**Radio-controlled butterfly quadcopter toy**

**Who needs it and why**
- A toy brand sells to large retail chains, which review its range every year and drop toys that come back broken.
- It wants a small quadcopter that looks like a butterfly from every side, wings lifted, for children from 8 years.
- The wing pattern changes each season; the rest must stay as it is.
- Volume: 100,000 a year.

**Size and mass**
- Fits the present retail box, with 240 × 190 × 75 mm inside, ready to fly.
- At most 70 g ready to fly.

**Flight**
- Rated 3.7 V and 13 W in normal play, for 0.12 h (about 7 minutes) on a charge.
- Works with the brand's 2.4 GHz hand controller at 50 m.
- Holds its height when the controls are let go.
- Notices a wall or a hand ahead and behind.
- Wing outline and head end can be seen at dusk.

**Charging**
- From any 5 V USB-C cable, within 1 hour, at 5 to 35 °C.
- Play goes on with a second battery, changed without tools.

**Rough use**
- Survives falls from 1.5 m on a hard floor.
- From the side, the blades strike neither walls nor fingers.
- A blocked rotor loses power within 0.1 s.
- A child can change a propeller by hand. A service desk can change a motor without soldering.

**Standards**
- EN 71-1 and EN IEC 62115 for toys, EN 300 328 for the radio.

**Open**
- Construction, processes and suppliers.

---

**What the brief comes down to**

The craft must hover on 13 W, so mass decides nearly everything. I aim for 60 g. Each rotor then carries 15 g (0.147 N). Falls load the wing rims, the rotor housings and the legs.

**Design decisions**

1. **Four 45 mm rotors inside the wings.** They stand 119 mm apart across and 63 mm fore and aft, in 56 mm openings, with over 5 mm round the tips. Hover power goes with 1/diameter: 35 mm rotors would need 45/35 = 1.29 times as much, or 17 W. 55 mm rotors in 66 mm openings would have to stand further apart, and two holes would take 68 cm² of each wing's 101 cm², so little butterfly would be left.

2. **Wings lifted, motors upright.** The wings rise 12° outward and stand 8.5° nose-up. Motors square to them would push the craft backward unless it flew nose-down. Upright motors avoid that. The front pair stands 9 mm higher to follow the wing (63 × tan 8.5° = 9.4 mm). The blades stay level, though, and at the outer front of each opening they run about 3 mm below the wing. A foam rim goes down there to 3 mm below the blades' middle. The blades themselves end 1.3 mm below it, so a level finger meets foam.

3. **A foam butterfly on a hard chassis.** Body, wings and the wedges under the raised wings are one moulding of expanded polypropylene, with wings 9 mm thick. At 60 g a litre it weighs about 7.6 g. A 1 mm ABS sheet over the wings' 104 cm² alone would weigh 11 g, and has far less give at the rim. Foam can't hold motors in line, so one ABS chassis carries motors, battery, board and sensors.

4. **Direct drive by 7 × 16 mm coreless motors.**
   - Ideal hover power is 0.147^1.5 / √(2 × 1.2 × 0.00159) = 0.91 W a rotor. At about half that efficiency the shaft needs 1.75 W, which at 26,600 rpm is 0.63 mN·m. The motor is rated for 0.70.
   - Full throttle takes an estimated 1.03 mN·m against a peak of 1.1, and lifts 25 g a rotor on a full cell, or 20 g at 3.7 V. Both torques rest on that guessed efficiency and leave a tenth or less, so they have to be measured; if they run over, propeller or motor must change.
   - An 8.5 × 20 mm motor has 1.84 times the volume. Four add about 9 g, and hover power rises by (69/60)^1.5 = 1.23, to 16 W.
   - The motor's own bushes carry the propeller. Diagonal rotors turn the same way.

5. **Motors go in from below.** A slotted sleeve holds the upper half of the can, and its fingers hook over the can's shoulder, against the thrust. A PP cup takes the lower half and snaps on the sleeve. Glue would hold too, but then a worn motor means a new chassis.

6. **Arms are inverted channels, about 4.5 mm wide and 4.3 mm high.** The motor's leads lie inside, shut in by a PP strip that the cup traps. Near the root the roof is open for the plug, and two walls carry the load. There, 1 N on a front motor, four times its full thrust, gives 46 × 2.2 / 14.7 = 7 MPa. I estimate up to 12 MPa at the root itself, still to be tested. Twin ribs carry the arms' walls on across the deck.

7. **The foam is clamped.** Four screws with 7 mm washers go through the wings into the arms, and two through the back strip into chassis posts. The wide washers spread the load over the foam.

8. **A battery that clicks in from below.** 13 W × 0.12 h = 1.56 Wh; a 3.7 V, 500 mAh pouch cell holds 1.85 Wh. It sits in an ABS case, 48 × 22 mm over its catches. Two hooks hold the heels, and a thumb latch holds the front with 0.6 mm of overlap. The latch ends 0.2 mm above the battery's underside, so that a blow there meets the case first. A rib stops the latch from being bent too far.

9. **The charger rides in the battery.** A spare can then charge while the craft flies. A linear charger at 0.28 A turns (5 − 3.7) × 0.28 = 0.36 W into heat. At 0.5 A it would be 0.65 W, beside the cell in a small plastic case. But the longer charge misses the hour, so the battery needs a switching charger, which wastes less, and a cell that may be charged at over 0.5 A from 5 °C up. Current and heat have to be worked out, and whether the parts fit on the charge board, which already fills the case from wall to wall.

10. **One flight board, 19.2 × 43 mm.** It carries processor, inertial sensor, barometer, radio and motor switches. The aerial is a quarter wave of wire (300 / 2.45 / 4 = 31 mm). A blocked motor draws about 3.7 / 0.7 = 5 A, so a shunt reports the current and the processor cuts all four motors, with 50 ms as its aim. Infrared emitters look forward and aft; one receiver hangs ahead of the battery.

11. **Season's pattern on film.** Printed PET skins carry the pattern, so a new season needs only a new print. Translucent covers over ten lamps a side draw the wing's outline; two red eyes mark the head. Raised wings of 0.1 mm PET complete the shape. They give way in a crash.

**Making, at 100,000 a year**

- Airframe: bead-moulded foam with 1.5° of draft on the rotor openings; eye lamp seats, antenna seats and the eye lamps' lead ways are drilled afterwards.
- Chassis: injection-moulded ABS. Openings over latch and hooks let the mould's halves form the catches, with 3° where they pass each other. Two slides form the sensor tubes.
- Back strip, button, battery case and lid: injection-moulded ABS.
- Cups, arm covers, legs, propellers, antennae and light covers: injection-moulded PP, for its toughness in snaps and falls.
- Skins, raised wings and barometer pad: die cut.
- Boards: four layers for flight, two for charging.
- Bought: motors, cell, lamps, infrared parts, switch, connectors and 22 tapping screws of 1.4 × 4 mm.

**Assembly**

1. Push the motors into their sleeves, lay the leads in the arms, swing the arm covers in and snap the cups on.
2. Glue in the infrared parts, stick on the barometer's pad, screw down the board, plug in motors and sensors, and fit the legs.
3. Put skins, light strings, covers, eyes and antennae on the foam.
4. Connect the lamp plug while the foam is lowered on the chassis, then drive the four wing screws.
5. Drop in the button, screw down the back strip, and stick on the raised wings.
6. Press on the propellers, backing each motor from below.
7. Solder the cell to its board, close the case by welding, and click the battery in.

**Service.** Propellers are made to pull off by hand. For a motor, peel off the raised wings, take out six screws, lift the foam, unplug the lamps and the motor, and take off its propeller, cup and arm cover.

**Check against the brief**

| Target | Verdict |
|---|---|
| Box 240 × 190 × 75 mm | Met: about 213 × 165 × 64 mm |
| 70 g | Met at 60 g, with 60 g/l foam |
| 3.7 V, 13 W, 0.12 h | Met on paper: 84% of the cell; to be tested |
| Controller at 50 m; holding height; obstacle sensing | To be tested; **missed** for sensing astern, see below |
| Outline and head seen at dusk | To be tested |
| USB-C, 5 to 35 °C | To be tested: the charger works with the cell at 4 to 43 °C, and its own heat may pass that in a 35 °C room |
| Charge in 1 hour | **Missed**: about 2 hours |
| Battery change without tools | Met: one thumb latch, no screws |
| Falls from 1.5 m | Not shown: the rear arms need relief first, see below; then to be tested |
| Blades strike neither walls nor fingers from the side | Met for walls: the tips turn 5.5 mm inside the openings; **missed** for fingers, see below |
| Blocked rotor off in 0.1 s | To be tested, with the firmware |
| Propeller by hand, motor without soldering | Propeller's grip to be tested; motor met: its leads end in a plug |
| New pattern each season | Met: new print only |
| Butterfly from every side, wings lifted | Lift met: 12°, raised wings 45°; the look is for the brand to judge on a sample |
| 100,000 a year | Not shown: every own part is moulded, die cut or a panel-made board, but cycle times, cavities and assembly hours have to be worked out |
| Toy and radio standards | To be tested |

**Weak spots: three to mend, two to settle**

- Blades are level and wings are not. At the inner rear of each opening the blades run 2 to 3 mm above the foam, so a finger can reach them. The foam rims must rise past the blades there, but the skin, the wing screws' washers and, at the front openings, the light cover take the ground they would stand on. That room has to be shared out anew. How far the rims must reach against a slanting finger, above and below, is to be found with a child-sized test finger, and it adds a little mass.
- Foam density must be held. At 150 g a litre the craft weighs 71 g, over the 70 g allowed, and hovers at 0.75 mN·m, above the motor's rating. An upper limit has to be agreed with the moulder, and batches weighed.
- The rear cups hang 1.6 mm over the floor and touch first in a hard landing. At 12 MPa for 1 N, some 3 N brings an arm's root near the yield of ABS, about 40 MPa, and a fall brings 0.06 × 9.81 × 1.5 = 0.88 J. Longer, stiffer legs or stouter arms must take that.
- At 3.7 V the rotors lift only a third more than the craft weighs. Whether it still steers and holds height on a nearly empty cell has to be flown; if not, mass must come off.
- The battery reaches 1.2 mm lower than the infrared receiver and shades it from behind, so obstacles astern are harder to sense. The tail needs a receiver of its own. The board's narrow front end has no room for three more terminals, so the sensors must share supply leads.

**Open points**

The model that follows doesn't have these yet, and all four hold up its release:

- foam rims that keep fingers off the blades at the inner rear of the openings
- relief for the rear arms in a fall
- the one-hour charge
- sensing astern

design.py (build123d, millimetres) builds the pieces and their assembly, and ends with product, the parts list, where each made piece names the folder of its shop programs. Its other words: bodies: what moves as one, the first standing still; joins: how the copies of a body hold; joints: a tree, each at 0 in the pose drawn; holds_by: the pair that keeps a setting, or hand, or load; flexible: thin and springy; stops: copies that meet at the end of a range; followers: pushed along until they touch; cables: drawn only; order: each copy with the way it comes from, and how far; show: about six seconds of the product at work; yearly: how many are made in a year; spec: the ratings, loads, sizes and flows of such a product; drives: what moves each axis; balances: it walks, flies, swims or balances. Part 1 of 2:

FILE: design.py
"""Butterfly toy quadcopter: a foam airframe on a moulded chassis, with four direct-drive coreless motors."""
import math
from bisect import bisect
from functools import cache
from itertools import accumulate

from build123d import *

# The head points to -y, the left wing to +x. Left-hand pieces are drawn, right-hand ones mirrored.

DRAFT = 1
FOAM_DRAFT = 1.5
WINDOW_DRAFT = 3  # where the mould's halves pass through each other
FOAM_SQUEEZE, WING_SQUEEZE = 0.3, 0.15  # under a washer screw and under a wing screw, each of which seats on its boss
WALL = 1  # ABS
THIN_WALL = 0.8  # PP

# Rotors: the front pair stands higher, because the wings are set nose-up
ROTOR_X, ROTOR_Y = 59.5, 31.5
FRONT_POD_Z, REAR_POD_Z = 22, 13  # where sleeve and cup meet; the sizes of a pod count from there
FRONT_SWEEP, REAR_SWEEP = -23, 10  # arms, in plan
FRONT_ARM_Z, REAR_ARM_Z = 21, 16
ARM_W, ARM_H = 4.4, 4.3
FRONT_ARM_L, REAR_ARM_L = 55, 48.6
FRONT_SILL_R, REAR_SILL_R = 49, 44  # here an arm's channel ends on a sill and opens upward
PLUG_WAY = 3  # the channel's roof ends this far short of the sill, so that the motor's plug passes on its edge
CHANNEL_W, ARM_COVER_W = 2.05, 2.45
ARM_COVER_PLAY, ARM_COVER_TUCK, CRUSH = 0.05, 1.3, 0.04  # a cover is tucked over the sill, gripped by its crush ribs and trapped by the cup
FRONT_SCREW_R, REAR_SCREW_R = 34.2, 34.5  # wing screws, from the rotor axis
SLEEVE_D, SLEEVE_H, SLEEVE_SLOT, SLEEVE_SLOT_Z = 9.3, 12, 3.2, 4.3
SLOT_TURNS = (0, 90, 180, 270)
BLOCK_L, BLOCK_H = 9.5, 5.3
BARB_W, BARB_Z, BARB_R = 2, 3, 5.55
CUP_D, CUP_H, CUP_WINDOW = 9, 11, 3.4
LOOP_R, LOOP_W, LOOP_T, LOOP_H, LOOP_ROOT, LOOP_FOOT = 4.75, 4.8, 1.3, 4.5, -2.6, -5.2
DUCT_R = 6.9
MOTOR_D, MOTOR_L, SHAFT_D, SHAFT_L = 7, 16, 1, 5  # coreless motor 7 x 16
BRUSH_PLUG_D, BRUSH_PLUG_L = 6.8, 0.5  # the brush plug stands out of the can's end
MOTOR_Z, MOTOR_ROOM = 9, 17  # a latched cup takes a 7 x 16 motor that is up to 17 long over its brush plug
MOTOR_BORE, MOTOR_GRIP, CUP_BORE = 7.2, 0.2, 7.25  # the tips of the sleeve's fingers spring open by the grip
LATCH_PLAY = 0.15
HUB_D, HUB_FOOT, HUB_TOP, HUB_BORE, BLADE_Z = 3.6, 10, 16.2, 0.95, 14.1  # the shaft bottoms in the bore, so that the hub stays clear of the bush
BLADE = [(1, 2.4, 1.2, 28), (4, 3.6, 0.9, 28), (8, 5.6, 0.9, 24), (13, 7, 0.9, 18), (17.5, 6.8, 0.9, 14), (20.5, 5.3, 0.9, 12), (22, 3.2, 0.85, 11), (22.5, 1.4, 0.8, 11)]  # radius, chord, thickness, pitch angle
HUB_GRIP, HUB_GUIDE = 1.6, 1.03  # the bore grips only the end of the shaft, so that fingers can change a propeller
BLADE_CAMBER = 0.045  # of the chord

# Wings
WING_Z, DIHEDRAL, WING_PITCH, WING_T = 23.8, 12, 8.5, 9
LEDGE_H = -4.6  # heights on a wing count from its top, offsets from the middle of the border
OPENING_D, OPENING_WALL = 56, 3.4
BLADE_GUARD = 3  # the openings' foam rims go down this far below the middle of the blades
BORDER = [(8, -16.5), (16, -25), (24.5, -37), (33.5, -49.5), (46, -62), (59, -71), (74, -77.5), (89, -79.5), (97, -77.3), (101.5, -72.5), (102.5, -66), (100.5, -60),
          (97.5, -54.5), (96, -48.5), (93.7, -43), (93, -38.5), (93.5, -33.5), (92.3, -26.5), (92.5, -19.5), (90, -12.8), (85.5, -8.3), (81.3, -5), (79.5, -0.7), (81.3, 3.5),
          (86.5, 8.5), (91, 14), (93.5, 20.5), (93.3, 26), (92.5, 31), (92.3, 37), (89.3, 43.5), (87, 50), (82, 55), (78.5, 60), (74.5, 65), (68.5, 67.5), (64, 70.5),
          (60, 74.5), (53, 76.3), (45.3, 73.3), (37, 67.2), (29, 60), (21, 51.3), (8, 36.5)]
BEAD = [(4, LEDGE_H), (3.85, -5.7)]  # offset, height
LIP = [(3.5, -5.4), (3.45, -6.3), (3.35, -7.2), (3.15, -8), (2.75, -8.65), (2.2, -WING_T)]
LAND = -2  # where the wing's top drops to the ledge
LUGS = [(16.5, -21.2), (57.5, -66), (95.5, -58), (76.3, -0.5), (62, 68), (16.2, 41.2)]
LUG_D, LUG_BOSS_D, POCKET_D, POCKET_H = 3.8, 3.2, 6.2, -6.6
SKIN_T, COVER_WALL = 0.05, 0.75
COVER = [(2.95, LEDGE_H), (2.92, -3.6), (2.89, -2.6), (2.85, -1.6), (2.78, -0.62), (2.5, 0.32), (1.65, SKIN_T + COVER_WALL)]
COVER_INNER, COVER_END_X = -2.6, 12.2
LAMPS, LAMP_OFFSET, STRING_START = 10, 0.9, 4  # on each string
BELLY_Z, BELLY_X = 19.6, 24  # the relief under the wing roots, level from side to side and pitched like the wings
WEDGE_FRONT, WEDGE_REAR = [(10, -14), (14.5, -15.5), (19, -20), (23.4, -28.5)], [(20.4, 36.5), (18, 26), (15.5, 18), (10, 14)]
WEDGE_SIDE = [(27, -27.5), (27.6, -22), (28.8, -16), (31.5, -10), (34.7, -3), (35, 2), (33.3, 8), (29.5, 15), (26.3, 21.5), (24.6, 29), (24.3, 36)]
WEDGE_CORE, CORE_H = [(16.5, -13), (20.4, -17), (22, -12.4), (26.8, -10.2), (30.4, -1.5), (29.7, 5.5), (22.2, 19.5), (19.4, 19.5), (16.5, 12)], -5.7  # lightens the wedge under its raised wing
FILM_Z, FILM_RISE, FILM_PITCH, FILM_T = 16.8, 45, 8, 0.1
FILM = [(15.2, -14.5), (17, -22), (20, -30), (24, -38), (28, -44), (32, -48), (36.5, -50), (39.5, -48.3), (41.2, -42), (40.3, -35), (39, -29), (38.3, -23), (38.5, -18), (38, -13),
        (38, -7), (36.5, -2), (34.8, 3), (35.7, 7), (38, 12), (38.8, 17), (38.3, 23), (37.8, 30), (37, 35), (35.8, 40), (34, 44), (32.7, 48.3), (30.7, 50.3), (29.5, 53),
        (28, 54.4), (26.3, 53.3), (23.8, 49), (21, 42), (17.5, 35), (15.2, 28)]

# Body, in rows of y, half width, bottom, top, widest line, fullness above
THORAX = [(-47.3, 0.9, 33.6, 35.8, 34.8, 2), (-46.7, 2.6, 31, 38, 34.8, 2), (-44.7, 4.8, 27.6, 40.6, 34.8, 1.9), (-41, 7.2, 24.2, 42.8, 34.8, 1.7), (-36, 9.4, 21, 44, 34.6, 1.7),
          (-31, 10.4, 18.9, 43.4, 33, 1.9), (-25, 11.6, 18.2, 41.4, 30.5, 2.2), (-18, 13.4, 17.8, 42, 28.5, 2.2), (-9, 14.6, 17, 42.7, 27, 2.2), (0, 14.8, 16, 42.2, 25.5, 2.2),
          (8, 14, 15, 40.5, 24.5, 2.2), (13, 12.7, 14.5, 38.6, 23.5, 2.2), (16.5, 11.2, 14.4, 37, 23, 2.2)]
RINGS = [THORAX[-1], (22.5, 11.3, 13.6, 36.7, 22.5, 2.2), (29, 11.4, 12.7, 36.2, 21.8, 2.2), (35, 11.2, 12.1, 35.3, 21.2, 2.2), (41, 10.7, 11.9, 34, 20.6, 2.2),
         (47.5, 9.8, 11.9, 32, 20, 2.2), (52.5, 8.7, 12.1, 30, 19.6, 2.2), (57, 7.3, 12.7, 27.7, 19.2, 2.2)]  # the grooves of the abdomen
RING_SWELL = [0, 0.48, 0.55, 0.48, 0]  # from groove to groove
TAIL = [RINGS[-1], (58.5, 7.3, 12.6, 27.5, 19.1, 2.2), (62, 5.9, 13.5, 25.4, 18.9, 2.1), (64.7, 3.9, 15, 23, 18.7, 2), (66, 1.9, 16.8, 20.7, 18.6, 2), (66.3, 0.7, 17.9, 19.3, 18.6, 2)]
BELLY_FULLNESS = 3
EYE, EYE_R, EYE_H = (6.8, -37.3, 35), 6.2, 8.3
EYE_LAMP, EYE_RIM_D, EYE_RIM_Z = (7.3, -36.8), 5.8, 43.6
LED_D, LED_L, LED_FLANGE_D = 3, 5.3, 3.8  # T-1 lamps; the infrared ones have no flange
LED_PITCH, LED_LEG, LED_LEG_L = 2.54, 0.5, 4  # legs are cropped to this length, and the leads soldered to their ends
GLUE_PLAY, LEG_BORE, LEG_SLOT = 0.1, 3.3, 1.8  # lamps and sensors are glued against a shoulder, with room for legs and joints behind it
EYE_LAMP_Z = EYE_RIM_Z + 0.3 - LED_L
EYE_WAY, STRING_WAY, STRING_WAY_Z = [(2.6, -28.3, 22.2), (7.4, -37, 32.4)], [(12.6, -21.4), (6.5, -16)], 26.8  # for the lamp leads
ROOF_Z, REAR_ROOF_Z = 35.8, 31.5  # of the room in the body
DIMPLE_Y, DIMPLE_D = -34, 3.2
ANTENNA_ROOT, ANTENNA_TIP, ANTENNA_D, ANTENNA_BALL, ANTENNA_PEG, ANTENNA_BARB = (7.7, -43.4, 35), (9.1, -12.7), 1, 2.2, 5, 2
STRIP_Y, STRIP_W, STRIP_BULGE_D = (-31.2, 29), 8, 11.2
STRIP_SCREWS = [(-28.3, 38), (25.4, 32.6)]  # y, top of the chassis post
WELL_D, WELL_BORE = 5, 3.2
GATE_PEG_Y, GATE_PEG_Z, GATE_PEG_D = 19.5, STRIP_SCREWS[1][1], 1.2  # the strip is gated on a peg that hangs free in a hole of the foam
BUTTON_Y, BUTTON_D, BUTTON_Z, BUTTON_SEAT_Z = -8.7, 7.4, 42.8, 41
BUTTON_PLAY, BUTTON_TRAVEL, STEM_W = 0.4, 0.15, 2.6  # the button rests on its switch, with play under the strip that takes up the tolerances

# Battery module, 48 x 22 over its tab and lugs
BATTERY_W, BATTERY_FRONT, BATTERY_REAR, BATTERY_BOTTOM, BATTERY_TOP = 22, -17.3, 27.7, 6, 18
GRIP_REAR, GRIP_BOTTOM = -7, 4.8
TAB_W, TAB_Z, TAB_T, CATCH = 10, 11.8, 1.2, 1.5
HEEL_X, HEEL_Z = 7.6, 9.5
SIDE_STEP = 0.25  # behind the grip, the sides step in at the height of the heels
BATTERY_WALL = 0.9
RIM_Z = BATTERY_TOP - WALL
VENT_W, VENT_L, VENT_PITCH, VENT_Y = 1.2, 6, (4.2, 9.7), 9
USB_W, USB_H, USB_Y, USB_Z = 3.5, 9.3, -14.4, 11.4  # round a USB-C shell of 8.94 x 3.26
CONTACT_Y, CONTACT_PITCH, CONTACT_D, CONTACT_TAIL_Z = -14.6, 2.5, 1, 13.2
CONTACT_HOLE, CONTACT_TIP_Z = CONTACT_D + 0.2, 15.2
CONTACT_BLADE = (0.6, 2)  # flat and lengthwise, so that the battery can swing off them
USB_X, USB_LEG_X, USB_LEG_Y = 7.3, (-3, 0.8), 4.32  # the shell's legs of a GCT USB4125 socket
CHARGER_W, CHARGER_H, CHARGER_Y = 19.4, 10.8, -12
CELL_W, CELL_L, CELL_T, CELL_Y = 19, 37, 8, -10.5
CELL_LEADS, THERMISTOR_LEAD, THERMISTOR_HOLE = [(-1.4, 10.9), (1.4, 10.9)], (-3.7, 13.7), 0.6  # x, z on the charge board
CHARGER_PLANE = Plane((0, CHARGER_Y, USB_Z), x_dir=(1, 0, 0), z_dir=(0, -1, 0))
CHARGER_HOLES = [(s * CONTACT_PITCH / 2, CONTACT_TAIL_Z - USB_Z) for s in (-1, 1)] + [(x, z - USB_Z) for x, z in CELL_LEADS]

# Chassis
DECK_Z, BAY_Z, BAY_PLAY, SKIRT_T = 19.2, 15.5, 0.2, 1.3
BAY_X = BATTERY_W / 2 + BAY_PLAY + SKIRT_T
BAY_FRONT, BAY_REAR, DECK_REAR, STOUT_WALL = BATTERY_FRONT - CATCH - 0.2, BATTERY_REAR + CATCH + 0.2, 31.4, 1.35
HOOK_X, HOOK_Z, HOOK_NOSE, HOOK_GRIP = (7, 10.3), HEEL_Z - 0.1, 2.6, 0.6  # the hooks under the battery's heels
SPRUE_HOLE = 5
LATCH_W, LATCH_ROOT, LATCH_T, LATCH_STOP = 9, 1.4, 1, 1.3  # the battery's thumb latch tapers from its root to its catch, and meets a stop
LATCH_TIP_Z = GRIP_BOTTOM + BAY_PLAY  # a hard landing ends on the battery's case, and spares the latch
LATCH_X, LATCH_Z = (-LATCH_W / 2, LATCH_W / 2), TAB_Z - 0.1
GUIDE_X, GUIDE_Z, LEAD_IN = 7.6, 12.5, 1.2  # the battery is centred before its contacts meet
TIE_W, FRONT_TIE_Y, FRONT_TIE_Z = 1.4, -10.4, 21.5  # twin ribs carry each pair of arms across the deck
DECK_WINDOWS = [(-9.2, -3, -7, -2), (3, 9.2, -7, -2), (-9.2, 9.2, 4.2, 13.5)]  # from x to x and y to y
TONGUE, TONGUE_T = [(-9, -17.7), (-9, -20.6), (-7.6, -22.6), (-7.6, -31), (4.5, -31), (8, -27.5), (8, -22), (9, -20.6), (9, -17.7)], 1.3
RECEIVER, RECEIVER_D, RECEIVER_Z = (4, -25.8), 5, 9.6
EMITTER_X, EMITTER_Y, EMITTER_GAP_Y = -4.4, (-33.5, -21.4), -26.5
TUBE_D, TAIL_TUBE_Z, TAIL_TUBE_Y = 5.2, 8.2, (33, 48)
PILOT_D, CLEAR_D, SCREW_D, SCREW_L, WASHER_D = 1.1, 1.6, 1.4, 4, 4.4
WING_WASHER_D, WING_POST_D, WING_SEAT_H = 7, 3.2, -1.4  # the wing screws' heads bear on whole beads of foam

# Legs: root, heading, and the knees as reach and height
BAR_X, BAR_Y, BAR_Z = (BAY_X + 0.1, 17), (-9, 17.5), 14.2
BAR_SCREW, BAR_PEG = (14.3, 7.5), (14.2, -5)
LEG_D, KNEE_R, TOE_D = 2.5, 3, 2.6
LEGS = [((14.2, -8.4), -66, [(15.5, BAR_Z), (22, TOE_D / 2), (26, TOE_D / 2)]),
        ((16.6, -1.4), -2, [(4, BAR_Z), (11.5, 12.8), (14.6, TOE_D / 2), (18.6, TOE_D / 2)]),
        ((15.5, 13.8), 54, [(2, BAR_Z), (9.5, 11.6), (12.6, TOE_D / 2), (16.6, TOE_D / 2)])]
THIGHS = {0: [(1, BAR_Z, 4.4), (11, BAR_Z, 2)], 2: [(1.5, BAR_Z, 5.6), (8.3, 12, 2)]}  # webs on the outer legs: reach, height, width

# Flight board
BOARD_T, BOARD_Z = 0.8, 21.8
BOARD_TOP = BOARD_Z + BOARD_T
BOARD_SIDE = [(6, -22.4), (6, -18.4), (9.6, -18.4), (9.6, 13), (7.4, 20.6)]
BOARD_OUTLINE, BOARD_CORNER = BOARD_SIDE + [(-x, y) for x, y in reversed(BOARD_SIDE)], 1
BOARD_SCREWS, BOARD_RESTS = [(6.9, -15.6), (-4.6, 17.8)], [(-7.6, -16.4), (5.4, 18.6), (0, BUTTON_Y)]
PIN_PITCH, PIN_HOLE = 1.25, 0.5  # PicoBlade
PIN_TAIL = 0.5  # the headers' tails are clipped to this length under the board, clear of the chassis' tongue
SOCKETS = {"lamps": (0, -4.85, 0, 8), "sensors": (0, -20.6, 0, 7)}  # x, y, turn, pins
MOTOR_SOCKETS = {"front left": (6.1, FRONT_TIE_Y, -90), "front right": (-6.1, FRONT_TIE_Y, 90), "rear right": (-6.7, 9.7, 0), "rear left": (6.7, 9.7, 0)}  # x, y, turn
MOTOR_PITCH, MOTOR_PLUG_END, MOTOR_PLUG_Z = 1.2, 2, 0.95  # Pico-EZmate: the leads leave level, along the socket's y; pin 1, at its -x, is plus on all four
PLUG_TOP = BOARD_TOP + 5.5
SWITCH_H = 2.5
LEAD_D, THIN_LEAD_D, CELL_LEAD_D = 0.75, 0.55, 1.1  # AWG 28, 32 and 24
BAROMETER, PAD_W, PAD_T = (0, 17), 5, 2.4  # squeezed by a third under the barometer
AERIAL, AERIAL_HOLE = (3.5, 19), 0.6  # a quarter wave of wire, 31 long


def tan(angle):
    return math.tan(math.radians(angle))


def wing_z(x, y, h=0):
    return WING_Z + abs(x) * tan(DIHEDRAL) - y * tan(WING_PITCH) + h


def belly_z(y):
    return BELLY_Z - y * tan(WING_PITCH)


def slanted(z, rise, pitch):
    return Plane((0, 0, z), x_dir=(1, 0, tan(rise)), z_dir=(-tan(rise), tan(pitch), 1))


def wing_plane(h=0):
    return slanted(WING_Z + h, DIHEDRAL, WING_PITCH)


FILM_PLANE = slanted(FILM_Z, FILM_RISE, FILM_PITCH)
PODS = {"front left": Location((ROTOR_X, -ROTOR_Y, FRONT_POD_Z), FRONT_SWEEP), "front right": Location((-ROTOR_X, -ROTOR_Y, FRONT_POD_Z), 180 - FRONT_SWEEP),
        "rear right": Location((-ROTOR_X, ROTOR_Y, REAR_POD_Z), 180 - REAR_SWEEP), "rear left": Location((ROTOR_X, ROTOR_Y, REAR_POD_Z), REAR_SWEEP)}  # +x points outward along the arm
ARMS = {"front": (FRONT_ARM_Z - FRONT_POD_Z, FRONT_ARM_L, FRONT_SCREW_R, FRONT_SILL_R), "rear": (REAR_ARM_Z - REAR_POD_Z, REAR_ARM_L, REAR_SCREW_R, REAR_SILL_R)}


def on_pod(name, x, y, z):
    return (PODS[name] * Pos(x, y, z)).position


def wing_screw(name):
    """Where a wing screw's head seats on its post, over that arm."""
    at = on_pod(name, -ARMS[name.split()[0]][2], 0, 0)
    return at.X, at.Y, round(wing_z(at.X, at.Y, WING_SEAT_H), 1)


REAR_TIE_Y, REAR_TIE_Z = on_pod("rear left", -REAR_ARM_L, 0, 0).Y, REAR_ARM_Z + ARM_H


def both_sides(shape):
    return [shape, shape.mirror(Plane.YZ)]


def post(x, y, z0, z1, d, draft=DRAFT):
    """A round post or hole, d across at z0 and narrower toward z1."""
    plane, high = Plane((x, y, z0), x_dir=(1, 0, 0), z_dir=(0, 0, math.copysign(1, z1 - z0))), abs(z1 - z0)
    return Solid.make_cone(d / 2, d / 2 - high * tan(draft), high, plane) if draft else Solid.make_cylinder(d / 2, high, plane)


def pilot(x, y, mouth, end):
    """A cored hole for a tapping screw, true to size two millimetres in."""
    return post(x, y, mouth, end, PILOT_D + 0.06, 0.6)


def rod(start, end, d):
    way = Vector(end) - Vector(start)
    return Solid.make_cylinder(d / 2, way.length, Plane(start, z_dir=way))


def prism(corners, z0, z1, draft=DRAFT, radius=0):
    """An outline in plan, true at z0 and narrower toward z1."""
    way = math.copysign(1, z1 - z0)
    corners = [(x, way * y) for x, y in corners]
    if sum(a[0] * b[1] - a[1] * b[0] for a, b in zip(corners, corners[1:] + corners[:1])) < 0:
        corners.reverse()
    with BuildPart() as solid:
        with BuildSketch(Plane((0, 0, z0), x_dir=(1, 0, 0), z_dir=(0, 0, way))) as plan:
            Polygon(*corners, align=None)
            if radius:
                fillet(plan.vertices(), radius)
        extrude(amount=abs(z1 - z0), taper=draft)
    return solid.part


def slab(x0, x1, y0, y1, z0, z1, draft=DRAFT, radius=0):
    return prism([(x0, y0), (x1, y0), (x1, y1), (x0, y1)], z0, z1, draft, radius)


def along_x(corners, x0, x1):
    return Solid.extrude(Face(Wire.make_polygon([(x0, y, z) for y, z in corners])), (x1 - x0, 0, 0))


def along_y(corners, y0, y1):
    return Solid.extrude(Face(Wire.make_polygon([(x, y0, z) for x, z in corners])), (0, y1 - y0, 0))


def layer(plane, low, high, size=400):
    return Solid.extrude(Face.make_rect(size, size, plane.offset(low)), plane.z_dir * (high - low))


def laid_flat(plan, plane):
    """The part of a slanted plane that stands over an outline in plan, in the plane's own coordinates."""
    column = Solid.extrude(plan.moved(Pos(0, 0, -100)), (0, 0, 300))
    return plane.to_local_coords((Face.make_rect(400, 400, plane) & column).faces()[0])


# ---------------------------------------------------------------- the skin

@cache
def border_stations(count=140):
    middle = Edge.make_spline([Vector(p) for p in BORDER])
    return [(middle.position_at(k / count), middle.tangent_at(k / count).cross(Vector(0, 0, 1))) for k in range(count + 1)]


def border_points(offset, h=None):
    plan = [at + out * offset for at, out in border_stations()]
    return plan if h is None else [Vector(p.X, p.Y, wing_z(p.X, p.Y, h)) for p in plan]


def border_edge(offset, h=None):
    points = border_points(offset, h)
    return Edge.make_spline(points, parameters=list(range(len(points))))


def wing_wire(offset, h=None):
    edge = border_edge(offset, h)
    return Wire([edge, Edge.make_line(edge @ 1, edge @ 0)])


def band_wire(outer, inner, h):
    a, b = border_edge(outer, h), border_edge(inner, h)
    return Wire([a, Edge.make_line(a @ 1, b @ 1), b, Edge.make_line(b @ 0, a @ 0)])


def section(y, half, bottom, top, mid, fullness):
    """The body's outline across y. Both halves lean in from the widest line by the foam's draft."""
    edges = []
    for high, power in ((top - mid, fullness), (bottom - mid, BELLY_FULLNESS)):
        lean = tan(FOAM_DRAFT) * abs(high)
        turns = [k * math.pi / 200 for k in range(201)]
        rise = [math.sin(t) ** (2 / power) if 0 < k < 200 else 0 for k, t in enumerate(turns)]
        fine = [Vector((half - lean * r) * math.copysign(abs(math.cos(t)) ** (2 / power), math.cos(t)), y, mid + high * r) for t, r in zip(turns, rise)]
        run = [0, *accumulate((b - a).length for a, b in zip(fine, fine[1:]))]
        spots = [(bisect(run, s := run[-1] * k / 10) - 1, s) for k in range(1, 10)]
        points = [fine[0], *(fine[i] + (fine[i + 1] - fine[i]) * ((s - run[i]) / (run[i + 1] - run[i])) for i, s in spots), fine[-1]]
        ways = [Vector(-lean, 0, way * high).normalized() * (run[-1] / 10) for way in (1, -1)]
        edges.append(Edge.make_spline(points, ways, parameters=list(range(11)), scale=False))
    return Wire(edges)


def even(rows, count):
    """Rows at even steps, on curves that pass through the given ones and never overshoot them."""
    steps = [math.hypot(b[0] - a[0], max(abs(v - u) for u, v in zip(a[1:4], b[1:4]))) for a, b in zip(rows, rows[1:])]
    rates = [[(v - u) / h for u, v in zip(a, b)] for a, b, h in zip(rows, rows[1:], steps)]
    slopes = [rates[0], *([2 * p * q / (p + q) if p * q > 0 else 0 for p, q in zip(a, b)] for a, b in zip(rates, rates[1:])), rates[-1]]
    out = []
    for i in range(count):
        s, k = i * sum(steps) / (count - 1), 0
        while k < len(steps) - 1 and s > steps[k]:
            s, k = s - steps[k], k + 1
        t, h = s / steps[k], steps[k]
        out.append([(1 + 2 * t) * (1 - t) ** 2 * a + t * (1 - t) ** 2 * h * p + t * t * (3 - 2 * t) * b + t * t * (t - 1) * h * q for a, b, p, q in zip(rows[k], rows[k + 1], slopes[k], slopes[k + 1])])
    return out


def ring_rows(a, b):
    last = len(RING_SWELL) - 1
    return [[u + (v - u) * i / last + swell * k for u, v, k in zip(a, b, (0, 1, -1, 1, 0, 0))] for i, swell in enumerate(RING_SWELL)]


BODY_LOFTS = [even(THORAX, 26), *(ring_rows(a, b) for a, b in zip(RINGS, RINGS[1:])), even(TAIL, 9)]


@cache
def body_skin():
    """Head, thorax and ringed abdomen as one solid."""
    lofts = [Solid.make_loft([section(*row) for row in rows]) for rows in BODY_LOFTS]
    return lofts[0].fuse(*lofts[1:]).solid()


def eye_ball():
    with BuildPart() as eye:
        with BuildSketch(Plane.XZ):
            Ellipse(EYE_R, EYE_H)
            split(bisect_by=Plane.YZ)
        revolve(axis=Axis.Z)
    return eye.part.moved(Location(EYE, 180))


def wedge_wire(inset=0, z=0):
    middle_y = (WEDGE_SIDE[0][1] + WEDGE_SIDE[-1][1]) / 2
    def at(x, y):
        return Vector(x - inset * (x - 19) / 8, y - inset * (y - middle_y) / 20, z)
    ends = [at(*p) for p in (WEDGE_SIDE[-1], *WEDGE_REAR, *WEDGE_FRONT, WEDGE_SIDE[0])]
    side = Edge.make_spline([at(*p) for p in WEDGE_SIDE], parameters=list(range(len(WEDGE_SIDE))))
    return Wire([side, *(Edge.make_line(a, b) for a, b in zip(ends, ends[1:]))])


def left_wing():
    with BuildPart() as wing:
        add(Solid.make_loft([wing_wire(*row) for row in BEAD], ruled=True))
        add(Solid.make_loft([wing_wire(*row) for row in LIP]))
        add(Solid.make_loft([wing_wire(LAND + 0.12, LEDGE_H - 0.5), wing_wire(LAND, 0)], ruled=True))
        for y, z in ((-ROTOR_Y, 30), (ROTOR_Y, 20)):  # keeps the wall where the light channel passes an opening
            add(post(ROTOR_X, y, z, z + 20, OPENING_D + 2 * OPENING_WALL + 0.4) & layer(wing_plane(), -6, -0.05))
        for y, z in ((-ROTOR_Y, FRONT_POD_Z + BLADE_Z), (ROTOR_Y, REAR_POD_Z + BLADE_Z)):  # rims keep fingers off at the outer front, where the blades run below the wing
            add(post(ROTOR_X, y, z + 7, z - BLADE_GUARD, OPENING_D + 2 * OPENING_WALL - 0.4, FOAM_DRAFT) & layer(wing_plane(), -60, -1))
        root = Solid.make_loft([wing_wire(3, LEDGE_H - 0.4), wing_wire(2.85, 0)], ruled=True)
        add(root & slab(0, COVER_END_X - 0.05, -50, 60, 10, 35))
        wedge = Solid.make_loft([wedge_wire(0, 15), wedge_wire(0.7, 60)], ruled=True)
        add(wedge & layer(FILM_PLANE, -60, 0) & layer(wing_plane(), -1, 60))
    return wing.part


def strip_plan(play=0):
    with BuildSketch() as plan:
        with Locations((0, sum(STRIP_Y) / 2)):
            SlotOverall(STRIP_Y[1] - STRIP_Y[0] + 2 * play, STRIP_W + 2 * play, rotation=90)
        with Locations((0, BUTTON_Y)):
            Circle(STRIP_BULGE_D / 2 + play)
        fillet(plan.vertices().filter_by(lambda v: abs(v.Y - BUTTON_Y) < STRIP_BULGE_D), 3 - play)
    return Solid.extrude(plan.face().moved(Pos(0, 0, 31)), (0, 0, 15))


# ---------------------------------------------------------------- airframe

def slot(a, b, z0, z1, width, draft=DRAFT):
    """A slot from a to b in plan, true at z0 and narrower toward z1."""
    way = Vector(b) - Vector(a)
    return slab(-width / 2, way.length + width / 2, -width / 2, width / 2, z0, z1, draft, width / 3).moved(Location((a[0], a[1], 0), math.degrees(math.atan2(way.Y, way.X))))


def lug_notch(x, y):
    """The notch in the wing that takes a boss of the light cover; it opens into the light channel."""
    near = min(border_points(LAND + 0.6), key=lambda p: (p - Vector(x, y)).length)
    return slot((x, y), (near.X, near.Y), wing_z(x, y, 2), wing_z(x, y, POCKET_H + 2.1), LUG_BOSS_D + 0.5) + post(x, y, wing_z(x, y, -3), wing_z(x, y, POCKET_H - FOAM_SQUEEZE), LUG_BOSS_D + 0.1)


def arm_groove(end):
    floor, length, _, _ = ARMS[end]
    return slab(-length - 2, -OPENING_D / 2 + 2, -ARM_W / 2 - 0.5, ARM_W / 2 + 0.5, floor - 10, floor + ARM_H + 0.05).moved(PODS[end + " left"])


def rotor_openings(top):
    """All four, up to a height on the wing."""
    left = [post(ROTOR_X, y, z, z + 40, OPENING_D + 1, FOAM_DRAFT) & layer(wing_plane(top), -60, 0) for y, z in ((ROTOR_Y, 10), (-ROTOR_Y, 20))]
    return [s for shape in left for s in both_sides(shape)]


def airframe_hollows_below():
    """What the lower half of the mould forms: pockets and the rooms for the chassis and the board."""
    left = [post(x, y, wing_z(x, y, POCKET_H - 5), wing_z(x, y, POCKET_H - FOAM_SQUEEZE), POCKET_D + 0.2, FOAM_DRAFT) for x, y in LUGS]
    left += [arm_groove(end) for end in ARMS] + [slot(*STRING_WAY, 17, STRING_WAY_Z, 3.3, WINDOW_DRAFT)]
    left += [post(x, y, z - 10, z + 3, WING_POST_D + 0.5) for x, y, z in map(wing_screw, ("front left", "rear left"))]
    left += [slab(BAY_X - 1, BAR_X[1] - 0.6, BAR_SCREW[1] - 2.2, BAR_SCREW[1] + 2.2, 12, DECK_Z + 0.1)]
    front, rear = BAY_FRONT - STOUT_WALL - 0.3, DECK_REAR + 0.3
    relief = along_x([(front - 0.4, 5), (front, belly_z(front)), (rear, belly_z(rear)), (rear + 0.4, 5)], -BELLY_X, BELLY_X)
    relief &= along_y([(-BELLY_X - 1, 4), (-BELLY_X + 0.5, 30), (BELLY_X - 0.5, 30), (BELLY_X + 1, 4)], -40, 40)
    middle = [relief, slab(-BAY_X - 0.4, BAY_X + 0.4, -5, rear + 0.1, 9, DECK_Z + 0.05, radius=1),
              slab(-BAY_X - 0.3, BAY_X + 0.3, REAR_TIE_Y - 3.2, REAR_TIE_Y + 3.2, 15, REAR_TIE_Z + 0.1),
              slab(-3.2, 3.2, 29, TAIL_TUBE_Y[1] - 0.5, 9, 28.5, radius=1),
              prism([(x + math.copysign(0.3, x), y - 0.3 * (y < -20)) for x, y in TONGUE], 15, DECK_Z + TONGUE_T + 0.05),
              slab(EMITTER_X - 3.1, EMITTER_X + 3.1, EMITTER_Y[0] - 1.5, EMITTER_GAP_Y + 1, 15, DECK_Z + TUBE_D / 2 + 0.2),
              prism([(-7, -14), (-7, -27), (-4, -30.3), (4, -30.3), (7, -27), (7, -14)], 16, ROOF_Z, radius=1),
              prism([(-10.4, -19.4), (10.4, -19.4), (10.4, 11), (6.9, 31), (-6.9, 31), (-10.4, 11)], 17, 24.5, radius=1),
              prism([(-9.8, -18.6), (9.8, -18.6), (10, 6), (6.4, 15.5), (-6.4, 15.5), (-10, 6)], 24, 33, 5, radius=3),
              slab(-7.4, 7.4, -18, 9, 32, ROOF_Z, 12, radius=3), slab(-7.4, 7.4, 10, 30.2, 24, REAR_ROOF_Z, 9, radius=3)]
    middle += [post(0, y, 18, z + 1, 5) for y, z in STRIP_SCREWS]
    return [s for shape in left for s in both_sides(shape)] + middle


def airframe_hollows_above():
    """What the upper half of the mould forms, but for the seat of the back strip."""
    left = [lug_notch(x, y) for x, y in LUGS]
    over_arm = slab(-FRONT_ARM_L, -OPENING_D / 2, -ARM_W / 2 - 3.7, ARM_W / 2 + 3.7, -5, ARMS["front"][0] + ARM_H + 3.3).moved(PODS["front left"])
    left += [(prism(WEDGE_CORE, 20, 52, -0.7, 1.5) & layer(wing_plane(CORE_H), 0, 60) & layer(slanted(BELLY_Z, 0, WING_PITCH), 3, 60)) - over_arm]
    left += [post(x, y, z + 20, z + WING_SQUEEZE, WING_WASHER_D + 1) for x, y, z in map(wing_screw, ("front left", "rear left"))]
    middle = [post(0, y, 46, z - 0.1, WELL_D + 0.6) for y, z in STRIP_SCREWS] + [post(0, GATE_PEG_Y, 40, REAR_ROOF_Z, GATE_PEG_D + 1.6)]
    middle += [post(0, BUTTON_Y, 46, BUTTON_SEAT_Z - 2, BUTTON_D + 2.9), post(0, BUTTON_Y, 42, ROOF_Z, STEM_W + 1.2), post(0, DIMPLE_Y, 46, 43, DIMPLE_D)]
    return [s for shape in left for s in both_sides(shape)] + middle


def airframe_bores():
    """Drilled after moulding, as mouth, end and diameter: seats of antennae and eye lamps, and ways for the lamps' leads."""
    x, y, z = ANTENNA_ROOT
    left = [((x, y - 1, z), (x, y + ANTENNA_PEG + 0.5, z), ANTENNA_D - 0.05), (*EYE_WAY, 2),
            ((*EYE_LAMP, EYE_RIM_Z + 1), (*EYE_LAMP, EYE_LAMP_Z), LED_FLANGE_D + GLUE_PLAY), ((*EYE_LAMP, EYE_RIM_Z + 1), (*EYE_LAMP, EYE_WAY[1][2] - 1), LEG_BORE)]
    return [((side * a[0], *a[1:]), (side * b[0], *b[1:]), d) for a, b, d in left for side in (1, -1)]


@cache
def moulded_airframe():
    with BuildPart() as foam:
        add(body_skin())
        add(both_sides(eye_ball()))
        add(both_sides(post(*EYE_LAMP, EYE_RIM_Z - 3, EYE_RIM_Z, EYE_RIM_D + 1, 12)))
        add(both_sides(left_wing()))
        add(strip_plan(0.15) - body_skin().moved(Pos(0, 0, 0.05 - WALL)), mode=Mode.SUBTRACT)
        for hollow in rotor_openings(1) + airframe_hollows_below() + airframe_hollows_above():
            add(hollow, mode=Mode.SUBTRACT)
    return foam.part


def make_airframe():
    with BuildPart() as foam:
        add(moulded_airframe())
        add([rod(*bore) for bore in airframe_bores()], mode=Mode.SUBTRACT)
    return foam.part


def cover_room():
    return Solid.make_loft([band_wire(offset - COVER_WALL, COVER_INNER - 0.6, h) for offset, h in ((COVER[0][0], LEDGE_H - 0.3), (COVER[4][0] - 0.1, SKIN_T))], ruled=True)


def cover_pilots():
    return [pilot(x, y, wing_z(x, y, POCKET_H - 1), wing_z(x, y, -0.1)) for x, y in LUGS]


@cache
def make_left_light_cover():
    with BuildPart() as cover:
        add(Solid.make_loft([band_wire(offset, COVER_INNER, h) for offset, h in COVER]))
        add(cover_room(), mode=Mode.SUBTRACT)
        split(bisect_by=Plane.YZ.offset(COVER_END_X))
        flange = layer(wing_plane(SKIN_T), 0, COVER_WALL * wing_plane().z_dir.Z)
        for x, y in LUGS:
            add(post(x, y, 0, 70, LUG_D, 0) & flange)
            add(post(x, y, wing_z(x, y, 1), wing_z(x, y, POCKET_H), LUG_BOSS_D + 0.1, 1.5) & layer(wing_plane(0.5), -20, 0))
        add(cover_pilots(), mode=Mode.SUBTRACT)
    return cover.part


def make_right_light_cover():
    with BuildPart() as cover:
        add(make_left_light_cover())
        mirror(about=Plane.YZ, mode=Mode.REPLACE)
    return cover.part


@cache
def make_left_wing_skin():
    with BuildSketch() as plan:
        add(Face(wing_wire(LAND - 0.1)))
        add(Face(wedge_wire(-0.3)), mode=Mode.SUBTRACT)
        Polygon((0, -40), (12.4, -40), (12.4, -22), (15, -15), (15, 14), (12.4, 18), (12.4, 60), (0, 60), align=None, mode=Mode.SUBTRACT)
        with Locations((ROTOR_X, ROTOR_Y), (ROTOR_X, -ROTOR_Y)):
            Circle(OPENING_D / 2 + 0.1, mode=Mode.SUBTRACT)
        with Locations(*LUGS):
            Circle(LUG_D / 2, mode=Mode.SUBTRACT)
        with Locations(*(wing_screw(name)[:2] for name in ("front left", "rear left"))):
            Circle(WING_WASHER_D / 2 + 0.25, mode=Mode.SUBTRACT)
    with BuildPart() as skin:
        with BuildSketch():
            add(laid_flat(plan.faces().sort_by(SortBy.AREA)[-1], wing_plane()))
        extrude(amount=SKIN_T, dir=(0, 0, 1))
    return skin.part


def make_right_wing_skin():
    with BuildPart() as skin:
        add(make_left_wing_skin())
        mirror(about=Plane.YZ, mode=Mode.REPLACE)
    return skin.part


def make_raised_wing():
    with BuildSketch() as plan:
        with BuildLine():
            Spline(*FILM)
            Line(FILM[-1], FILM[0])
        make_face()
    with BuildPart() as film:
        with BuildSketch():
            add(laid_flat(plan.face(), FILM_PLANE))
        extrude(amount=FILM_T, dir=(0, 0, 1))
    return film.part


def on_right_wing(plane, way):
    """The mirror image of a plane on the left wing, face up (1) or turned over (-1)."""
    origin, x_dir, z_dir = (Vector(-v.X, v.Y, v.Z) for v in (plane.origin, plane.x_dir, plane.z_dir))
    return Location(Plane(origin, x_dir=-way * x_dir, z_dir=way * z_dir))


@cache
def make_left_light_string():
    points = border_points(LAMP_OFFSET, LEDGE_H + 0.5)[STRING_START:-STRING_START]
    with BuildPart() as string:
        wire = Edge.make_spline(points)
        add(Solid.sweep(Wire.make_circle(0.3, Plane(wire @ 0, z_dir=wire % 0)), Wire([wire])))
        for k in range(LAMPS):
            at = wire @ ((k + 0.5) / LAMPS)
            with Locations(Plane((at.X, at.Y, wing_z(at.X, at.Y, LEDGE_H)), z_dir=wing_plane().z_dir)):
                Cone(1.1, 0.8, 1.6, align=(Align.CENTER, Align.CENTER, Align.MIN))
    return string.part


def make_right_light_string():
    with BuildPart() as string:
        add(make_left_light_string())
        mirror(about=Plane.YZ, mode=Mode.REPLACE)
    return string.part


def antenna_path():
    with BuildLine() as path:
        peg = Line((0, ANTENNA_PEG), (0, -1))
        TangentArc(peg @ 1, ANTENNA_TIP, tangent=peg % 1)
    return path.wire()


def make_antenna():
    with BuildPart() as antenna:
        with BuildSketch(Plane.XZ.offset(-ANTENNA_PEG)):
            Circle(ANTENNA_D / 2)
        sweep(path=antenna_path())
        with Locations(ANTENNA_TIP):
            Sphere(ANTENNA_BALL / 2)
        with BuildSketch():  # a flat barb holds it in the foam and keeps it from turning
            Polygon((0.25, ANTENNA_PEG - 0.3), (-0.25, ANTENNA_PEG - 0.3), (-ANTENNA_BARB / 2, ANTENNA_PEG - 2), (ANTENNA_BARB / 2, ANTENNA_PEG - 2), align=None)
        extrude(amount=THIN_WALL / 2, both=True)
    return antenna.part


def strip_hollows():
    wells = [post(0, y, 46, z + WALL, WELL_BORE + (46 - z - WALL) * 2 * tan(DRAFT)) for y, z in STRIP_SCREWS]
    return wells + [post(0, y, z - 1, z + 2, CLEAR_D, 0) for y, z in STRIP_SCREWS] + [post(0, BUTTON_Y, 46, 39, BUTTON_D + 0.6)]


def make_back_strip():
    with BuildPart() as strip:
        add(strip_plan() - body_skin().moved(Pos(0, 0, 0.1 - WALL)))
        add([post(0, y, 46, z, WELL_D + 0.3) for y, z in STRIP_SCREWS])
        add(post(0, BUTTON_Y, 44, BUTTON_SEAT_Z, BUTTON_D + 2.5))  # the button's seat
        add(post(0, GATE_PEG_Y, GATE_PEG_Z, 40, GATE_PEG_D, -0.6))
        add(body_skin().moved(Pos(0, 0, 0.1)), mode=Mode.INTERSECT)
        add(strip_hollows(), mode=Mode.SUBTRACT)
    return strip.part


def make_power_button():
    r, foot, flange = BUTTON_D / 2, BOARD_TOP + SWITCH_H, BUTTON_SEAT_Z - BUTTON_PLAY
    with BuildPart() as button:
        with BuildSketch(Plane.XZ):
            Polygon((0, BUTTON_Z - WALL), (r - WALL - 0.05, BUTTON_Z - WALL), (r - WALL, flange - WALL), (r + 0.8, flange - WALL),
                    (r + 0.8, flange), (r, flange), (r - 0.05, BUTTON_Z - 0.3), (r - 0.4, BUTTON_Z), (0, BUTTON_Z), align=None)
        revolve(axis=Axis.Z)
        rib = slab(-STEM_W / 2, STEM_W / 2, -0.48, 0.48, foot, BUTTON_Z - WALL, -0.55)
        add([rib, rib.rotate(Axis.Z, 90)])  # the stem
        with Locations((0, 0, BUTTON_Z + 0.15)):
            Torus(r - 1.2, 0.3, mode=Mode.SUBTRACT)
        add(rod((0, -r + 1.8, BUTTON_Z + 0.15), (0, 0.3, BUTTON_Z + 0.15), 0.6), mode=Mode.SUBTRACT)
    return button.part


# ---------------------------------------------------------------- chassis

def arm_underside(end):
    """The lower outline of an arm from its root to the block before the sleeve, in the pod's x and z."""
    floor, length, _, sill = ARMS[end]
    step = [(-BLOCK_L - 0.3, floor), (-BLOCK_L - 0.2, 0)] if floor < 0 else [(-BLOCK_L - 0.2, floor), (-BLOCK_L, 0)]
    foot = DECK_Z - FRONT_POD_Z if end == "front" else floor - WALL
    return [(-length, foot), (-sill + 0.3, foot), (-sill + 3, floor), *step]


def across_arm(width, z, draft):
    """All along an arm, this wide at z and narrower upward by the draft."""
    return along_x([(side * (width / 2 - h * tan(draft)), z + h) for side, h in ((-1, -10), (1, -10), (1, 10), (-1, 10))], -60, 0)


def arm_cover_back(end):
    """The upper outline of an arm's cover, from the sill to the cup's tongue."""
    floor, _, _, sill = ARMS[end]
    jog = -BLOCK_L - THIN_WALL - 0.1
    knee = [(jog - 0.4, floor + THIN_WALL), (jog, THIN_WALL), (THIN_WALL - BLOCK_L, THIN_WALL)] if floor < 0 else [(THIN_WALL - BLOCK_L, floor + THIN_WALL)]
    return [(-sill + 0.2, floor + THIN_WALL), *knee]


def arm_channel(end):
    """The way of the motor's leads, with a rebate for its cover."""
    floor, _, _, sill = ARMS[end]
    roof, knee = floor + ARM_H - WALL, -BLOCK_L + (1.3 if floor > 0 else -1)
    mouth = [(-sill - 0.1, -5), (-sill, floor)]
    way = along_y([*mouth, (-sill + 0.3, roof), (knee, roof), (knee + 1.5, BLOCK_H - WALL), (-4.6, BLOCK_H - WALL), (-4.5, -5)], -3, 3)
    (_, z0), *jog, (x1, z1) = arm_cover_back(end)
    rebate = along_y([*mouth, (-sill + 0.3 * THIN_WALL / (roof - floor), z0), *((x - 0.1, z) for x, z in jog), (x1 + 0.1, z1), (x1 + 0.2, -5)], -3, 3)
    return (way & across_arm(CHANNEL_W, roof, 0.6)) + (rebate & across_arm(ARM_COVER_W + 2 * ARM_COVER_PLAY, floor + THIN_WALL, 0.6))


def lead_trough(end):
    """Open from above, over the sill of an arm: the motor's plug and leads pass here on to the deck."""
    floor, length, _, sill = ARMS[end]
    inner, low, top = -sill - ARM_COVER_TUCK - 0.3, max(floor, DECK_Z - PODS[end + " left"].position.Z), floor + 2 * (ARM_H - WALL)
    climb = [(inner, floor), (inner - 1, low)] if low > floor else []
    roof = floor + ARM_H - WALL
    window = [(-sill + PLUG_WAY + 0.1, top), (-sill + PLUG_WAY, roof), (-sill + 0.3, roof)]
    return along_y([*window, (-sill, floor), *climb, (-length - 1, low), (-length - 1, top)], -3, 3) & across_arm(CHANNEL_W - 0.1, floor, -0.6)


def arm_cover(end):
    floor, _, _, sill = ARMS[end]
    back, knee = arm_cover_back(end), -BLOCK_L - 0.1 * (floor < 0)
    with BuildPart() as cover:
        with BuildSketch(Plane.XZ):
            Polygon(*reversed(back), (back[0][0], floor), (knee, floor), (knee, 0), (back[-1][0], 0), align=None)
        extrude(amount=ARM_COVER_W / 2, both=True)
        add(slab(-sill - ARM_COVER_TUCK, -sill + 1, 0.15 - CHANNEL_W / 2, CHANNEL_W / 2 - 0.15, floor, floor + THIN_WALL, 0))
        with Locations(((-sill - BLOCK_L) / 2, 0, floor + THIN_WALL / 2)):
            with GridLocations(11, ARM_COVER_W + 2 * (ARM_COVER_PLAY + CRUSH) - 1, 3, 2):
                Cylinder(0.5, THIN_WALL)
    return cover.part


def make_front_arm_cover():
    return arm_cover("front")


def make_rear_arm_cover():
    return arm_cover("rear")


def motor_bore():
    r, tip = MOTOR_BORE / 2, (MOTOR_D - MOTOR_GRIP) / 2
    side = [(0, -1), (r + 0.3, -1), (r + 0.3, 0), (r, 0.5), (r - 0.07, MOTOR_Z - 2.6), (tip, MOTOR_Z - 0.7), (tip - 0.01, MOTOR_Z), (0, MOTOR_Z)]
    return Solid.revolve(Face(Wire.make_polygon([(x, 0, z) for x, z in side])), 360, Axis.Z)


def sleeve_slot(turn):
    foot = BLOCK_H + 0.02 if turn == 180 else SLEEVE_SLOT_Z
    with BuildPart() as cut:
        add(slab(1.5, 5.5, -SLEEVE_SLOT / 2 - 0.1, SLEEVE_SLOT / 2 + 0.1, SLEEVE_H + 1, foot))
        if foot < BLOCK_H:
            fillet(cut.faces().sort_by(Axis.Z)[0].edges().filter_by(Axis.X), 1.2)
    return cut.part.rotate(Axis.Z, turn)

def arm(end):
    floor, length, screw_r, _ = ARMS[end]
    top = floor + ARM_H
    shoulder = [(-BLOCK_L - 1, BLOCK_H), (-BLOCK_L - 2.5, top)] if top < BLOCK_H else [(-BLOCK_L + 3.5, BLOCK_H), (-BLOCK_L + 2, top)]
    with BuildPart() as part:
        add(along_y([*arm_underside(end), (-3, 0), (-3, BLOCK_H), *shoulder, (-length + 0.15, top)], -3, 3))
        add(across_arm(ARM_W, 5, 0.7), mode=Mode.INTERSECT)
        add(post(0, 0, 0, SLEEVE_H, SLEEVE_D, 0.7))
        chamfer(part.faces().sort_by(Axis.Z)[-1].edges(), 0.5)
        seat = wing_screw(end + " left")[2] - PODS[end + " left"].position.Z
        add(post(-screw_r, 0, top - 0.5, seat, WING_POST_D, 0.6))  # for the wing screw
        add(along_y([(4.2, BARB_Z - 2.4), (BARB_R, BARB_Z - 0.4), (BARB_R, BARB_Z), (4.2, BARB_Z)], -BARB_W / 2, BARB_W / 2))
        add([arm_channel(end), motor_bore()], mode=Mode.SUBTRACT)
        add(post(0, 0, SLEEVE_H + 1, MOTOR_Z - 1, 5.9), mode=Mode.SUBTRACT)
        for turn in SLOT_TURNS:
            add(sleeve_slot(turn), mode=Mode.SUBTRACT)
        add(pilot(-screw_r, 0, seat + 1, top - WALL - 0.5), mode=Mode.SUBTRACT)
    return part.part


def cross_tie(y, top, half, rib):
    """Two ribs across the deck that carry on the walls of a pair of arms."""
    return [slab(-half, half, y + side * CHANNEL_W / 2, y + side * (CHANNEL_W / 2 + rib), DECK_Z, top, 0.6) for side in (1, -1)]


def finger_outline(xs, catch, tip):
    """A spring finger from the front, between xs at the deck. Down to its catch it tapers by the window draft, and the opening over the catch is just as wide."""
    lean = (DECK_Z - catch) * tan(WINDOW_DRAFT)
    insets = [(-2 * tan(WINDOW_DRAFT), DECK_Z + 2), (lean, catch), (lean + (catch - tip) * tan(0.6), tip)]
    return [(xs[0] + inset, z) for inset, z in insets] + [(xs[1] - inset, z) for inset, z in reversed(insets)]


def latch():
    """The battery's front catch. Its tip ends just above the battery's underside, where a thumbnail pushes it forward; the battery then swings out about its heels."""
    y, z, nose, root, back = BAY_FRONT, LATCH_Z, BAY_FRONT + BAY_PLAY + HOOK_GRIP, BAY_FRONT - LATCH_ROOT, BAY_FRONT - LATCH_T
    with BuildPart() as finger:
        with BuildSketch(Plane.YZ) as side:
            Polygon((y, DECK_Z + 0.5), (root - 1, DECK_Z + 0.5), (root - 1, DECK_Z), (root, DECK_Z), (back, z + 1), (back + 0.1, LATCH_TIP_Z), (y - 0.2, LATCH_TIP_Z),
                    (y + 0.5, LATCH_TIP_Z + 1.1), (nose, z - 0.6), (nose, z), (y + 0.1, z), (y, DECK_Z), align=None)
            fillet(side.vertices().sort_by_distance((root, DECK_Z))[0], 0.6)
        extrude(amount=LATCH_W, both=True)
        with BuildSketch(Plane.XZ.offset(-y)) as front:
            Polygon(*finger_outline(LATCH_X, z, LATCH_TIP_Z), align=None)
            fillet(front.vertices().group_by(Axis.Y)[0], 2)
        extrude(amount=3, both=True, mode=Mode.INTERSECT)
    return finger.part


def hook():
    """A spring finger that hangs from the deck behind the battery, and holds one of its heels."""
    y, z, nose, tip = BAY_REAR, HOOK_Z, BAY_REAR - BAY_PLAY - HOOK_GRIP, HOOK_Z - HOOK_NOSE
    side = [(y, DECK_Z), (y - 0.1, z), (nose, z), (nose, z - 0.4), (y + 0.7, tip), (y + STOUT_WALL - 0.13, tip), (y + STOUT_WALL, DECK_Z)]
    return along_x(side, 0, BAY_X) & along_y(finger_outline(HOOK_X, z, tip), y - 3, y + 3)


def hook_window(xs, y, way, z, length):
    """The opening over a catch that points the given way from y and holds at z; it follows the finger's face and sides."""
    top = DECK_Z + 2
    side = [(y - way * 0.04, top), (y + way * 0.08, z), (y + way * length, z), (y + way * (length + (top - z) * tan(WINDOW_DRAFT)), top)]
    return along_x(side, -BAY_X, BAY_X) & along_y(finger_outline(xs, z, 0), y - 3, y + 3)


def hook_windows():
    """Openings in the deck over latch and hooks, and the duct of the rear sensor's leads."""
    front = hook_window(LATCH_X, BAY_FRONT, 1, LATCH_Z, 1.2)
    rear = hook_window(HOOK_X, BAY_REAR, -1, HOOK_Z, 1.2)
    return [front, *both_sides(rear), slab(-1.45, 1.45, BAY_REAR + 0.2, TAIL_TUBE_Y[0] - STOUT_WALL, DECK_Z + 1, TAIL_TUBE_Z - 1.4, 0.5)]


def post_cores():
    return [post(0, y, 17, z - SCREW_L - 0.5, 2.4) for y, z in STRIP_SCREWS]


def sensor_bores():
    """Seats of the front and the rear infrared emitter. Behind each, a slot takes the legs, and its flats are the shoulder."""
    def bore(depth):
        seat = LED_L - 0.3
        return post(0, 0, -1, seat, LEG_BORE, 0) + (post(0, 0, seat, depth, LEG_BORE - 0.06, 0.6) & slab(-2, 2, -LEG_SLOT / 2, LEG_SLOT / 2, seat, depth, 0.6))
    return [bore(EMITTER_GAP_Y - EMITTER_Y[0] + 1).moved(Location((EMITTER_X, EMITTER_Y[0], DECK_Z), (-90, 0, 0))),
            bore(TAIL_TUBE_Y[1] - TAIL_TUBE_Y[0] + 2).moved(Location((0, TAIL_TUBE_Y[1], TAIL_TUBE_Z), (90, 0, 0)))]


def emitter_gap():
    """The front tube ends as an open trough, where the leads turn up."""
    trough = slab(EMITTER_X - LEG_BORE / 2, EMITTER_X + LEG_BORE / 2, EMITTER_GAP_Y, EMITTER_Y[1] - WALL, DECK_Z - LEG_SLOT / 2 - 0.1, DECK_Z + 4, -WINDOW_DRAFT)
    return trough + slab(EMITTER_X - 2.4, EMITTER_X + 2.4, EMITTER_GAP_Y + 0.5, EMITTER_Y[1] + 0.5, DECK_Z + TONGUE_T, DECK_Z + 4, -WINDOW_DRAFT)


def chassis_pilots():
    return [pilot(x, y, BOARD_Z + 1, DECK_Z - WALL) for x, y in BOARD_SCREWS] + [pilot(0, y, z + 1, z - SCREW_L - 1) for y, z in STRIP_SCREWS]
